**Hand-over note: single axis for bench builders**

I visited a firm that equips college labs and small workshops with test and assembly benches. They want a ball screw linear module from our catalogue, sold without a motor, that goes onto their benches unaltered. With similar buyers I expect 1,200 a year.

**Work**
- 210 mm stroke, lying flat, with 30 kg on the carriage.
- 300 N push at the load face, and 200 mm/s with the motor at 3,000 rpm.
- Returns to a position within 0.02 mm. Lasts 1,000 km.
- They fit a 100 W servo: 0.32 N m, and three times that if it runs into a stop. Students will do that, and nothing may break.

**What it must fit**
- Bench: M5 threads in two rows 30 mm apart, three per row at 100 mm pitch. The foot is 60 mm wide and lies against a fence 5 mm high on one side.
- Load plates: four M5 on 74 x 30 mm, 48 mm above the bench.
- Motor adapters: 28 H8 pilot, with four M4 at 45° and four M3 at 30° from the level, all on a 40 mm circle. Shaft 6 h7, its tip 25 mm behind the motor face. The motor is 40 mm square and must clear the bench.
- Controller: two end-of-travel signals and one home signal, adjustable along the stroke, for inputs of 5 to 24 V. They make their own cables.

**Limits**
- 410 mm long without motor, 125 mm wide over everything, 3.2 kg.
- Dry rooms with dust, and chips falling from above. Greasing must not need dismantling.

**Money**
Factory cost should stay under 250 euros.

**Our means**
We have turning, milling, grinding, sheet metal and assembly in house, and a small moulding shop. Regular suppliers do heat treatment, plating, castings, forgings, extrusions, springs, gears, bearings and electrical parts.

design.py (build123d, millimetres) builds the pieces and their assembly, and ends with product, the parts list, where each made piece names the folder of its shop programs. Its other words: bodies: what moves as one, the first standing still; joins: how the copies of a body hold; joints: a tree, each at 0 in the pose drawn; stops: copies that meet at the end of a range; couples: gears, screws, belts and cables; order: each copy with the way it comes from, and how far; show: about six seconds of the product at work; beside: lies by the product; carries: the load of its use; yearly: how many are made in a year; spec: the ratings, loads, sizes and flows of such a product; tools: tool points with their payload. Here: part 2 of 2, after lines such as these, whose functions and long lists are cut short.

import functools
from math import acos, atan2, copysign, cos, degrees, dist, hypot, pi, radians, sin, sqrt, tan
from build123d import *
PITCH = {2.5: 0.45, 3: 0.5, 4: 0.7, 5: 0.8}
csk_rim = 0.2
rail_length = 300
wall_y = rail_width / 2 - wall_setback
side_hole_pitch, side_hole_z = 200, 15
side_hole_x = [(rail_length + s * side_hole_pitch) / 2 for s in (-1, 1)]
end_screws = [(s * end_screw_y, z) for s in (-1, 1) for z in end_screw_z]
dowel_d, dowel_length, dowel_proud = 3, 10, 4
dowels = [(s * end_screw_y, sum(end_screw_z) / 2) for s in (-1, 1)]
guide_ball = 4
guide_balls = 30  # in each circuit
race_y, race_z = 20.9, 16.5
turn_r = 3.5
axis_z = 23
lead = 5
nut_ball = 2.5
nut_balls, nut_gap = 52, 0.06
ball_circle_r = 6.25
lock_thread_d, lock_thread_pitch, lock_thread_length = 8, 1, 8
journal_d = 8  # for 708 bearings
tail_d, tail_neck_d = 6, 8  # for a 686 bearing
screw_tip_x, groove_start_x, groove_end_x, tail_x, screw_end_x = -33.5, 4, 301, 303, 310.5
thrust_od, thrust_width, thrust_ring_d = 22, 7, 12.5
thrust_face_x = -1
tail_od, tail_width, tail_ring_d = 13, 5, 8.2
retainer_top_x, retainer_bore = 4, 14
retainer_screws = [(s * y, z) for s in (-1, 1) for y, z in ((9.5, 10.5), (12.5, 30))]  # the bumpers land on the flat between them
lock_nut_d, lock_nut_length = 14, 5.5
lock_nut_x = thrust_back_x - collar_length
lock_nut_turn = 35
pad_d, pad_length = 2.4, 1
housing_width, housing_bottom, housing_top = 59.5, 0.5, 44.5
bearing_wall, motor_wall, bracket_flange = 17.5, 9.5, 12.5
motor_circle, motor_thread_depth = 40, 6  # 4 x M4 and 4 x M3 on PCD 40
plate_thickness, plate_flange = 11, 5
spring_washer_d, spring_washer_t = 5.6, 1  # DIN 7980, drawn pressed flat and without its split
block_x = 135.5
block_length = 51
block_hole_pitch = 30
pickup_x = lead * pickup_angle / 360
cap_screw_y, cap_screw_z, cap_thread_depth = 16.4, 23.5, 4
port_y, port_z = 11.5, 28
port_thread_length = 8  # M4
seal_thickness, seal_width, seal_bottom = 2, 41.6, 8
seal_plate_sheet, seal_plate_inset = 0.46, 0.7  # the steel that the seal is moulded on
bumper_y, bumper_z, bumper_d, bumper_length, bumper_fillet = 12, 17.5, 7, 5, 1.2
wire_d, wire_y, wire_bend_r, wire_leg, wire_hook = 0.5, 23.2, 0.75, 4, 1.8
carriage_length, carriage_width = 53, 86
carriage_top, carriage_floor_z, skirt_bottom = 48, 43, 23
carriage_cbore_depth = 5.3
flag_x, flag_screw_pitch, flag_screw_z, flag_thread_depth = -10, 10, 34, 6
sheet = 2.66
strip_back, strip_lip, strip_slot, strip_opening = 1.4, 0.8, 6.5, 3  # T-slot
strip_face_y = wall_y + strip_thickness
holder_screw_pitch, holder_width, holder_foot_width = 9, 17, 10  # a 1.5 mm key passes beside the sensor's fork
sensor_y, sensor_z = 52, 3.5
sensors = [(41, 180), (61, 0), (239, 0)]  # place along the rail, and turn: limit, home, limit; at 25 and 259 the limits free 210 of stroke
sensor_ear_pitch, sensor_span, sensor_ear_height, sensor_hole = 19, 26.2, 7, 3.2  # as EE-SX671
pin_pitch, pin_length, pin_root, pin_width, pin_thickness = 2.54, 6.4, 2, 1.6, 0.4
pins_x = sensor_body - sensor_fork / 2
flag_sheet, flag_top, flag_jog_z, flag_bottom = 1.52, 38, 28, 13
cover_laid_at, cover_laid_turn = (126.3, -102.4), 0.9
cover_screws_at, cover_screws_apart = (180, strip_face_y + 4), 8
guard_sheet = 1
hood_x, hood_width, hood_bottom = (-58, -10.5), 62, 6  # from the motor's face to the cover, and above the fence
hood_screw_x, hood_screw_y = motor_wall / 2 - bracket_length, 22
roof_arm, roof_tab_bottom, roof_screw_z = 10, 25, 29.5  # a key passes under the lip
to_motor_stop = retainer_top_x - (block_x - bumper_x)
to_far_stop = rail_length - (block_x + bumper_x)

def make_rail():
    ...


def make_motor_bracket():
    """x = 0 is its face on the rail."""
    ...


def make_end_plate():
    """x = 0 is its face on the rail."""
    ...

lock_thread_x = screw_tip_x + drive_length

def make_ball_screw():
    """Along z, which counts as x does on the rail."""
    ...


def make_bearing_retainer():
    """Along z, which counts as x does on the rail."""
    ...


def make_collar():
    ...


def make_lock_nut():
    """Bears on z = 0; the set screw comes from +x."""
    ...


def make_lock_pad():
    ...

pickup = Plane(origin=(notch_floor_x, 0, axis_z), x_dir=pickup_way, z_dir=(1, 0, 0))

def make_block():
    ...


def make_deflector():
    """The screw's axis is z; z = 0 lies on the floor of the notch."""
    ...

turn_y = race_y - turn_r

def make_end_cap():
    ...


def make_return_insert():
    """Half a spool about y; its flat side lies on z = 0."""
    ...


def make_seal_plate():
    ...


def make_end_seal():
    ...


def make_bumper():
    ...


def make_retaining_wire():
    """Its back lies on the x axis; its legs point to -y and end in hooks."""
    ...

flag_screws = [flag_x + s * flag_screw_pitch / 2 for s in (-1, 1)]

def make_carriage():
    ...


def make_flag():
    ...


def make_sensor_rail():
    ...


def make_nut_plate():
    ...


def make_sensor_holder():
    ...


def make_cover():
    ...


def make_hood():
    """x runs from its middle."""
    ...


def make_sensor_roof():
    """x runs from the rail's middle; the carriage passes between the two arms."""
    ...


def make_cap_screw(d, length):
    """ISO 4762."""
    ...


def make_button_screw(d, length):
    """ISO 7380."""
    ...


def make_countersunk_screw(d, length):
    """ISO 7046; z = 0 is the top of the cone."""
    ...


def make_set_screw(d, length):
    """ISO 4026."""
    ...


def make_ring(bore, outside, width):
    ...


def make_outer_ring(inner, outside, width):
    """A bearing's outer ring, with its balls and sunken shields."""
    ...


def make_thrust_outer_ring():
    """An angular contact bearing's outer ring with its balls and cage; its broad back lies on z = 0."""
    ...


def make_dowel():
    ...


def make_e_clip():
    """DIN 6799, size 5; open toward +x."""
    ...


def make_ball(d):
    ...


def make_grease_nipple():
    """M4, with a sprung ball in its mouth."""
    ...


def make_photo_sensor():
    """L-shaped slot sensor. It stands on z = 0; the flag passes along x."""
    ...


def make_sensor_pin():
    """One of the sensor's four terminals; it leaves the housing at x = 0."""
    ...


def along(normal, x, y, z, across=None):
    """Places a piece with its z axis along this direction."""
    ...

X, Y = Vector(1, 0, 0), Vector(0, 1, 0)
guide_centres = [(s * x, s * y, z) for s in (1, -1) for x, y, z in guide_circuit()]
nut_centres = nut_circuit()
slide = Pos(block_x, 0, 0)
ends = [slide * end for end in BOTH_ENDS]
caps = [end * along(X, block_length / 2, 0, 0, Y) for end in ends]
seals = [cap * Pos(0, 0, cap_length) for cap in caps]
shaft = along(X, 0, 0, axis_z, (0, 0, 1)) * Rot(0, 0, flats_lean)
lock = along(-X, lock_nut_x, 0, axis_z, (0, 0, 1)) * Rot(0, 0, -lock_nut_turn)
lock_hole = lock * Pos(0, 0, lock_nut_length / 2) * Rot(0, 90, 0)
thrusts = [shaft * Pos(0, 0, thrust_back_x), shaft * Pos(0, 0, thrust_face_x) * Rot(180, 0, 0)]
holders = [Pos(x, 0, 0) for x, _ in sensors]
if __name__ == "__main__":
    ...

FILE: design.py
    eyes = [Pos(x, sensor_y, sensor_z) * Rot(0, 0, turn) for x, turn in sensors]
    assembly = Compound(children=[
        Pos() * make_rail(),  # Rail-1
        Pos() * make_motor_bracket(),  # Motor bracket-1
        Pos(rail_length, 0, 0) * make_end_plate(),  # End plate-1
        *[along(X, x, y, z) * make_dowel() for x in (-dowel_proud, rail_length + dowel_proud - dowel_length) for y, z in dowels],  # Dowel
        *[along(-X, -bracket_flange, y, z) * make_ring(3.1, spring_washer_d, spring_washer_t) for y, z in end_screws],  # Spring washer
        *[along(X, rail_length + plate_flange, y, z) * make_ring(3.1, spring_washer_d, spring_washer_t) for y, z in end_screws],  # Spring washer
        *[along(-X, -bracket_flange - spring_washer_t, y, z) * make_cap_screw(3, 20) for y, z in end_screws],  # Bracket screw
        *[along(X, rail_length + plate_flange + spring_washer_t, y, z) * make_cap_screw(3, 12) for y, z in end_screws],  # End plate screw
        shaft * make_ball_screw(),  # Ball screw-1
        *[at * make_ring(journal_d, thrust_ring_d, thrust_width) for at in thrusts],  # Thrust inner ring
        *[at * make_thrust_outer_ring() for at in thrusts],  # Thrust outer ring
        along(X, 0, 0, axis_z, Y) * make_bearing_retainer(),  # Bearing retainer-1
        *[along(X, retainer_top_x, y, z) * make_cap_screw(3, 10) for y, z in retainer_screws],  # Retainer screw
        shaft * Pos(0, 0, lock_nut_x) * make_collar(),  # Collar-1
        lock * make_lock_nut(),  # Lock nut-1
        lock_hole * Pos(0, 0, lock_thread_d / 2) * make_lock_pad(),  # Lock pad-1
        lock_hole * Pos(0, 0, lock_thread_d / 2 + pad_length + 2) * make_set_screw(3, 2),  # Set screw-1
        shaft * Pos(0, 0, tail_x) * make_ring(tail_d, tail_ring_d, tail_width),  # Tail inner ring-1
        shaft * Pos(0, 0, tail_x) * make_outer_ring(tail_ring_d, tail_od, tail_width),  # Tail outer ring-1
        along(X, tail_x + tail_width + 0.05, 0, axis_z, (0, 0, -1)) * make_e_clip(),  # Tail clip-1
        slide * make_block(),  # Block-1
        *[slide * Pos(p) * make_ball(nut_ball) for p in nut_centres],  # Nut ball
        *[end * pickup.location * make_deflector() for end in ends],  # Deflector
        *[slide * Pos(p) * make_ball(guide_ball) for p in guide_centres],  # Guide ball
        *[cap * Pos(s * turn_y, race_z, 0) * make_return_insert() for cap in caps for s in (1, -1)],  # Return insert
        *[cap * make_end_cap() for cap in caps],  # End cap
        *[end * Pos(0, wire_y, race_z) * make_retaining_wire() for end in ends],  # Retaining wire
        *[seal * make_seal_plate() for seal in seals],  # Seal plate
        *[seal * make_end_seal() for seal in seals],  # End seal
        *[seal * Pos(s * cap_screw_y, cap_screw_z, seal_plate_sheet) * make_button_screw(2.5, 12) for seal in seals for s in (1, -1)],  # Seal screw
        *[seal * Pos(s * bumper_y, bumper_z, seal_thickness) * make_bumper() for seal in seals for s in (1, -1)],  # Bumper
        seals[0] * Pos(port_y, port_z, 0) * make_grease_nipple(),  # Grease nipple-1
        seals[1] * Pos(port_y, port_z, 0) * make_set_screw(4, port_thread_length),  # Port plug-1
        slide * make_carriage(),  # Carriage-1
        *[slide * at * Pos(0, 0, carriage_floor_z - carriage_cbore_depth) * make_cap_screw(5, 10) for at in GridLocations(block_hole_pitch, block_hole_pitch, 2, 2)],  # Carriage screw
        slide * Pos(flag_x, 0, 0) * make_flag(),  # Flag-1
        *[slide * along(Y, x, carriage_width / 2 + flag_sheet, flag_screw_z) * make_button_screw(3, 6) for x in flag_screws],  # Flag screw
        Pos(rail_length / 2, wall_y, side_hole_z) * make_sensor_rail(),  # Sensor rail-1
        *[along(Y, x, wall_y + strip_back - csk_rim, side_hole_z) * make_countersunk_screw(2.5, 4) for x in side_hole_x],  # Sensor rail screw
        *[at * along(-Y, 0, strip_face_y - strip_lip, side_hole_z, X) * make_nut_plate() for at in holders],  # Nut plate
        *[at * make_sensor_holder() for at in holders],  # Sensor holder
        *[at * along(Y, s * holder_screw_pitch / 2, strip_face_y + sheet, side_hole_z) * make_button_screw(2.5, 6) for at in holders for s in (-1, 1)],  # Holder screw
        *[at * make_photo_sensor() for at in eyes],  # Photo sensor
        *[at * Pos(pins_x, (k - 1.5) * pin_pitch, sensor_ear_height / 2) * make_sensor_pin() for at in eyes for k in range(4)],  # Sensor pin
        *[at * Pos(0, sensor_y + s * sensor_ear_pitch / 2, sensor_z + sensor_ear_height) * make_cap_screw(2.5, 10) for at in holders for s in (-1, 1)],  # Sensor screw
        Pos(rail_length / 2, 0, 0) * make_sensor_roof(),  # Sensor roof-1
        *[along(Y, x, housing_width / 2 + guard_sheet, roof_screw_z) * make_button_screw(3, 6) for x in (-roof_arm / 2, rail_length + roof_arm / 2)],  # Roof screw
        Pos(sum(hood_x) / 2, 0, 0) * make_hood(),  # Hood-1
        *[Pos(hood_screw_x, s * hood_screw_y, housing_top + guard_sheet) * make_button_screw(3, 6) for s in (-1, 1)],  # Hood screw
        Pos(*cover_laid_at) * Rot(0, 0, cover_laid_turn) * make_cover(),  # Cover-1
        *[Pos(*cover_screws_at) * along((0, 0, -1), k * cover_screws_apart, 0, csk_rim) * make_countersunk_screw(3, 6) for k in range(4)],  # Cover screw
    ])


def copies(name, count, first=1):
    return [f"{name}-{k}" for k in range(first, first + count)]


def made(folder, material, finish, **more):
    return {"folder": folder, "material": material, "finish": finish, **more}


def male(d, start, end, pitch=None):
    return {"male": True, "d": d, "pitch": pitch or PITCH[d], "from": [0, 0, start], "to": [0, 0, end]}


def put(names, way, travel, **more):
    return {"put": [names] if isinstance(names, str) else names, "from": list(way), "travel": travel, **more}


def nut_ball_steps():
    """A loading sleeve of the screw's root diameter, a shop tool, stands in the nut and keeps the balls in the groove.
    They are fed through the notches and wind in round it, the innermost first; then the return hole and the notches are filled."""
    groove, hole = [], []
    for name, (x, y, z) in sorted(zip(copies("Nut ball", nut_balls), nut_centres), key=lambda ball: abs(ball[1][0])):
        s = copysign(1, x)
        out = [s * block_length, 0, 0]
        if abs(x) < pickup_x - 0.01 and hypot(y, z - axis_z) < ball_circle_r + 0.01:
            groove.append({"put": [name], "path": [[s * pickup_x - x, 0, 0], out], "lead": lead, "at": [0, 0, axis_z]})
        else:
            hole.append({"put": [name], "path": [out]})
    return groove + hole


def guide_ball_steps():
    """Each ball is sprung in past the wire at the middle of its raceway, and is pushed on round the nearer turn; the farthest goes first."""
    half, feeds = block_length / 2, []
    for name, (x, y, _) in zip(copies("Guide ball", 2 * guide_balls), guide_centres):
        round_by = atan2(max(abs(x) - half, 0), abs(y) - turn_y)
        way = [(half + turn_r * sin(a), turn_y + turn_r * cos(a)) for a in (k * pi / 8 for k in range(8, -1, -1)) if 0 < round_by >= a]
        way = [(abs(x), abs(y)), *way, (0, race_y), (0, race_y + 10)]
        legs = [[copysign(1, x) * (b[0] - a[0]), copysign(1, y) * (b[1] - a[1]), 0] for a, b in zip(way, way[1:]) if dist(a, b) > 0.01]
        feeds.append({"put": [name], "path": legs})
    return sorted(feeds, key=lambda feed: -sum(hypot(*leg) for leg in feed["path"]))


UP = (0, 0, 1)
lock_way = (0, -sin(radians(lock_nut_turn)), cos(radians(lock_nut_turn)))
BLACK_ALUMINIUM, BLACK_STEEL, RED = "#141416 anodised", "blackened steel", "#d8322e plastic"
photo_sensor = "slotted photo sensor EE-SX671, 5 to 24 V DC, NPN 100 mA"
# The pair is ground to its preload: the retainer closes the offset between the narrow faces of the outer rings, and each bearing holds one way
thrust_bearing = "angular contact ball bearing 708A DF P5 8x22x7, matched pair, face to face, light preload"

# Supply: the buyer's 5 to 24 V DC. Each has four pins (plus, light-on, output, 0 V) for the buyer's plug;
# its open collector sinks 100 mA into a limit or home input of the buyer's drive. The module is sold without motor, drive and cables.
product = {
    "name": "Ball screw linear module, 60 wide, lead 5, rail 300",
    "yearly": 1200,
    "pieces": {
        "Rail": made("rail", "steel C45", BLACK_STEEL),
        "Motor bracket": made("motor_bracket", "aluminium 6061-T6", BLACK_ALUMINIUM),
        "End plate": made("end_plate", "aluminium 6061-T6", BLACK_ALUMINIUM),
        "Ball screw": made("ball_screw", "hardened shaft steel", "polished steel", threads=[male(lock_thread_d, lock_thread_x, lock_thread_x + lock_thread_length, lock_thread_pitch)]),
        "Bearing retainer": made("bearing_retainer", "steel C45", BLACK_STEEL),
        "Collar": made("collar", "free-cutting steel 11SMnPb30", BLACK_STEEL),
        "Lock nut": made("lock_nut", "steel C45", BLACK_STEEL, threads=[{**male(lock_thread_d, 0, lock_nut_length, lock_thread_pitch), "male": False}]),
        "Lock pad": made("lock_pad", "brass C360", "brass"),
        "Block": made("block", "case-hardening steel 16MnCr5", "steel"),
        "Deflector": made("deflector", "acetal (POM)", "white plastic"),
        "Return insert": made("return_insert", "acetal (POM)", "black plastic"),
        "End cap": made("end_cap", "acetal (POM)", "black plastic"),
        "Retaining wire": made("retaining_wire", "stainless spring steel 301", "stainless steel", flexible=True),
        "Seal plate": made("seal_plate", "stainless steel 304", "stainless steel"),
        "End seal": made("end_seal", "TPU", RED),
        "Bumper": made("bumper", "TPU", RED),
        "Carriage": made("carriage", "aluminium 6061-T6", BLACK_ALUMINIUM),
        "Flag": made("flag", "steel DC01", "zinc steel"),
        "Sensor rail": made("sensor_rail", "aluminium 6063-T6", "aluminium"),
        "Nut plate": made("nut_plate", "steel DC01", "zinc steel"),
        "Sensor holder": made("sensor_holder", "steel DC01", "zinc steel"),
        "Cover": made("cover", "aluminium 6063-T6", BLACK_ALUMINIUM),
        "Sensor roof": made("sensor_roof", "steel DC01", "zinc steel"),
        "Hood": made("hood", "steel DC01", "zinc steel"),
        "Dowel": {"bought": "ISO2338 3x10"},
        "Spring washer": {"bought": "spring lock washer DIN 7980 M3", "material": "spring steel", "finish": BLACK_STEEL},
        "Bracket screw": {"bought": "ISO4762 M3x20", "finish": BLACK_STEEL},
        "End plate screw": {"bought": "ISO4762 M3x12", "finish": BLACK_STEEL},
        "Retainer screw": {"bought": "ISO4762 M3x10", "finish": BLACK_STEEL},
        "Carriage screw": {"bought": "ISO4762 M5x10", "finish": BLACK_STEEL},
        "Sensor screw": {"bought": "ISO4762 M2.5x10", "finish": "zinc steel"},
        "Seal screw": {"bought": "ISO7380 M2.5x12", "finish": "zinc steel"},
        "Flag screw": {"bought": "ISO7380 M3x6"},
        "Roof screw": {"bought": "ISO7380 M3x6"},
        "Hood screw": {"bought": "ISO7380 M3x6"},
        "Holder screw": {"bought": "ISO7380 M2.5x6", "finish": "zinc steel"},
        "Set screw": {"bought": "ISO4026 M3x2", "finish": BLACK_STEEL},
        "Port plug": {"bought": "ISO4026 M4x8", "finish": BLACK_STEEL},
        "Sensor rail screw": {"bought": "countersunk cross-recess screw ISO 7046 M2.5x4", "material": "steel", "finish": "zinc steel", "threads": [male(2.5, -1.1, csk_rim - 4)]},
        "Cover screw": {"bought": "countersunk cross-recess screw ISO 7046 M3x6", "material": "steel", "finish": BLACK_STEEL, "threads": [male(3, -1.25, csk_rim - 6)]},
        "Thrust inner ring": {"bought": thrust_bearing, "material": "bearing steel 100Cr6", "finish": "steel", "grams": 4},
        "Thrust outer ring": {"bought": thrust_bearing, "material": "bearing steel 100Cr6", "finish": "steel", "grams": 8},
        "Tail inner ring": {"bought": "BEARING 686"},
        "Tail outer ring": {"bought": "BEARING 686"},
        "Tail clip": {"bought": "DIN6799 5"},
        "Nut ball": {"bought": "BALL 2.5"},
        "Guide ball": {"bought": "BALL 4"},
        "Grease nipple": {"bought": "grease nipple M4, straight, long thread", "material": "brass", "finish": "nickel", "grams": 1.5, "threads": [male(4, 0, -port_thread_length)]},
        "Photo sensor": {"bought": photo_sensor, "material": "PBT", "finish": "black plastic", "grams": 2.8},
        "Sensor pin": {"bought": photo_sensor, "material": "brass", "finish": "nickel", "grams": 0.05},
    },
    "bodies": {
        "frame": ["Rail-1"],
        "screw": ["Ball screw-1", *copies("Thrust inner ring", 2), "Collar-1", "Lock nut-1", "Lock pad-1", "Set screw-1", "Tail inner ring-1", "Tail clip-1"],
        "carriage": [
            "Block-1", *copies("Nut ball", nut_balls), *copies("Deflector", 2), *copies("Guide ball", 2 * guide_balls),
            *copies("Return insert", 4), *copies("End cap", 2), *copies("Retaining wire", 2), *copies("Seal plate", 2), *copies("End seal", 2), *copies("Seal screw", 4),
            *copies("Bumper", 4), "Grease nipple-1", "Port plug-1", "Carriage-1", *copies("Carriage screw", 4), "Flag-1", *copies("Flag screw", 2)],
    },
    # The screws of seals, carriage, flag and bearing retainer go in with thread locker, which is not listed as a join
    "joins": [
        *[[dowel, "Rail-1", "press"] for dowel in copies("Dowel", 4)],
        *[[seal, plate, "overmould"] for seal, plate in zip(copies("End seal", 2), copies("Seal plate", 2))],
        *[[bumper, f"End seal-{k // 2 + 1}", "snap"] for k, bumper in enumerate(copies("Bumper", 4))],
        *[[insert, f"End cap-{k // 2 + 1}", "press"] for k, insert in enumerate(copies("Return insert", 4))],
        *[[cap, "Block-1", "press"] for cap in copies("End cap", 2)],
    ],
    "joints": [
        {"name": "screw", "type": "hinge", "on": "frame", "moves": "screw", "at": [thrust_face_x - thrust_width, 0, axis_z], "axis": [-1, 0, 0],
         "range": [to_motor_stop * 360 / lead, to_far_stop * 360 / lead]},
        {"name": "travel", "type": "slide", "on": "frame", "moves": "carriage", "at": [block_x, 0, race_z], "axis": [1, 0, 0], "range": [to_motor_stop, to_far_stop]},
    ],
    "couples": [{"follows": "travel", "drive": "screw", "ratio": lead / 360, "between": ["Nut ball-1", "Ball screw-1"]}],
    "stops": [
        {"joint": "travel", "at": to_motor_stop, "between": ["Bumper-3", "Bearing retainer-1"]},
        {"joint": "travel", "at": to_far_stop, "between": ["Bumper-1", "End plate-1"]},
    ],
    "tools": [{"on": "Carriage-1", "at": [block_x, 0, carriage_top], "payload_kg": 30}],
    "carries": [{"on": ["Carriage-1"], "newtons": 300}],
    # In use the rail is bolted down through its floor, and the cover is screwed on bracket and end plate, 1.5 above the carriage
    "beside": ["Cover-1", *copies("Cover screw", 4)],
    "order": [
        # Each seal comes out of its mould on its plate
        *[{"group": f"seal {k}", "steps": [{"put": [f"Seal plate-{k}"]}, put(f"End seal-{k}", way, 5)]} for k, way in ((1, X), (2, -X))],
        *[{"group": f"cap {k}", "steps": [{"put": [f"End cap-{k}"]}, put(copies("Return insert", 2, 2 * k - 1), -way, 10)]} for k, way in ((1, X), (2, -X))],
        {"group": "slider", "steps": [
            {"put": ["Block-1"]},
            *nut_ball_steps(),
            put("Deflector-1", X, 30), put("Deflector-2", -X, 30),
            put("@cap 1", X, 15), put("@cap 2", -X, 15),
            # The wires are sprung over the caps until their hooks drop in
            put("Retaining wire-1", Y, 10), put("Retaining wire-2", -Y, 10),
            put("@seal 1", X, 15), put("@seal 2", -X, 15),
            put(copies("Seal screw", 2), X, 20), put(copies("Seal screw", 2, 3), -X, 20),
            put("Grease nipple-1", X, 12), put("Port plug-1", -X, 12),
            put(copies("Bumper", 2), X, 10), put(copies("Bumper", 2, 3), -X, 10),
            *guide_ball_steps(),
            # The screw pushes the loading sleeve out
            put("Ball screw-1", -X, 220, lead=lead, at=[0, 0, axis_z]),
            put(["Tail inner ring-1", "Tail outer ring-1"], X, 12),
            put("Tail clip-1", UP, 12),
        ]},
        {"group": "bracket", "steps": [
            {"put": ["Motor bracket-1"]},
            put(["Thrust inner ring-1", "Thrust outer ring-1"], X, 20), put(["Thrust inner ring-2", "Thrust outer ring-2"], X, 20),
            put("Bearing retainer-1", X, 10), put(copies("Retainer screw", 4), X, 15),
        ]},
        {"put": ["Rail-1"]},
        put(copies("Dowel", 2), -X, 10), put(copies("Dowel", 2, 3), X, 10),
        put("@slider", X, 340),
        put("@bracket", -X, 45),
        # The bracket's screws are tightened with the block run up to it, and so are the end plate's: the nut centres each bearing
        put(copies("Spring washer", 4), -X, 5), put(copies("Bracket screw", 4), -X, 21),
        put("Collar-1", -X, 50), put("Lock nut-1", -X, 50),
        put("Lock pad-1", lock_way, 30), put("Set screw-1", lock_way, 30),
        put("End plate-1", X, 15),
        put(copies("Spring washer", 4, 5), X, 10), put(copies("End plate screw", 4), X, 20),
        put("Carriage-1", UP, 20), put(copies("Carriage screw", 4), UP, 20),
        put("Sensor rail-1", Y, 20), put(copies("Sensor rail screw", 2), Y, 15),
        put("Nut plate-3", X, 80), put("Nut plate-2", -X, 80), put("Nut plate-1", -X, 60),
        put(copies("Sensor holder", 3), Y, 15), put(copies("Holder screw", 6), Y, 10),
        *[put([f"Photo sensor-{k + 1}", *copies("Sensor pin", 4, 4 * k + 1)], Y, 35) for k in range(3)],
        put(copies("Sensor screw", 6), UP, 20),
        put("Flag-1", Y, 15), put(copies("Flag screw", 2), Y, 10),
        put("Sensor roof-1", Y, 20), put(copies("Roof screw", 2), Y, 15),
        # The buyer takes the hood off to tighten the coupling
        put("Hood-1", UP, 45), put(copies("Hood screw", 2), UP, 10),
        put("Cover-1", UP, 20), put(copies("Cover screw", 4), UP, 20),
    ],
    "show": [
        {"move": {"screw": 100 * 360 / lead}, "seconds": 1.5},
        {"move": {"screw": -75 * 360 / lead}, "seconds": 2.5},
        {"move": {"screw": 0}, "seconds": 1.5},
    ],
    "spec": {
        "grams": 2850,
        "mates": [["Motor bracket-1", f"PCD {motor_circle}"]],
        # The buyer's 100 W servo gives 0.32 N m, and three times that when it runs into a stop
        "work": [{"drive": "screw", "by": "motor", "out": "travel", "travel": 210, "newtons": 300, "rated": 320}],
        "loads": [{"on": "Carriage-1", "newtons": 1070, "way": [1, 0, 0]}],
    },
}
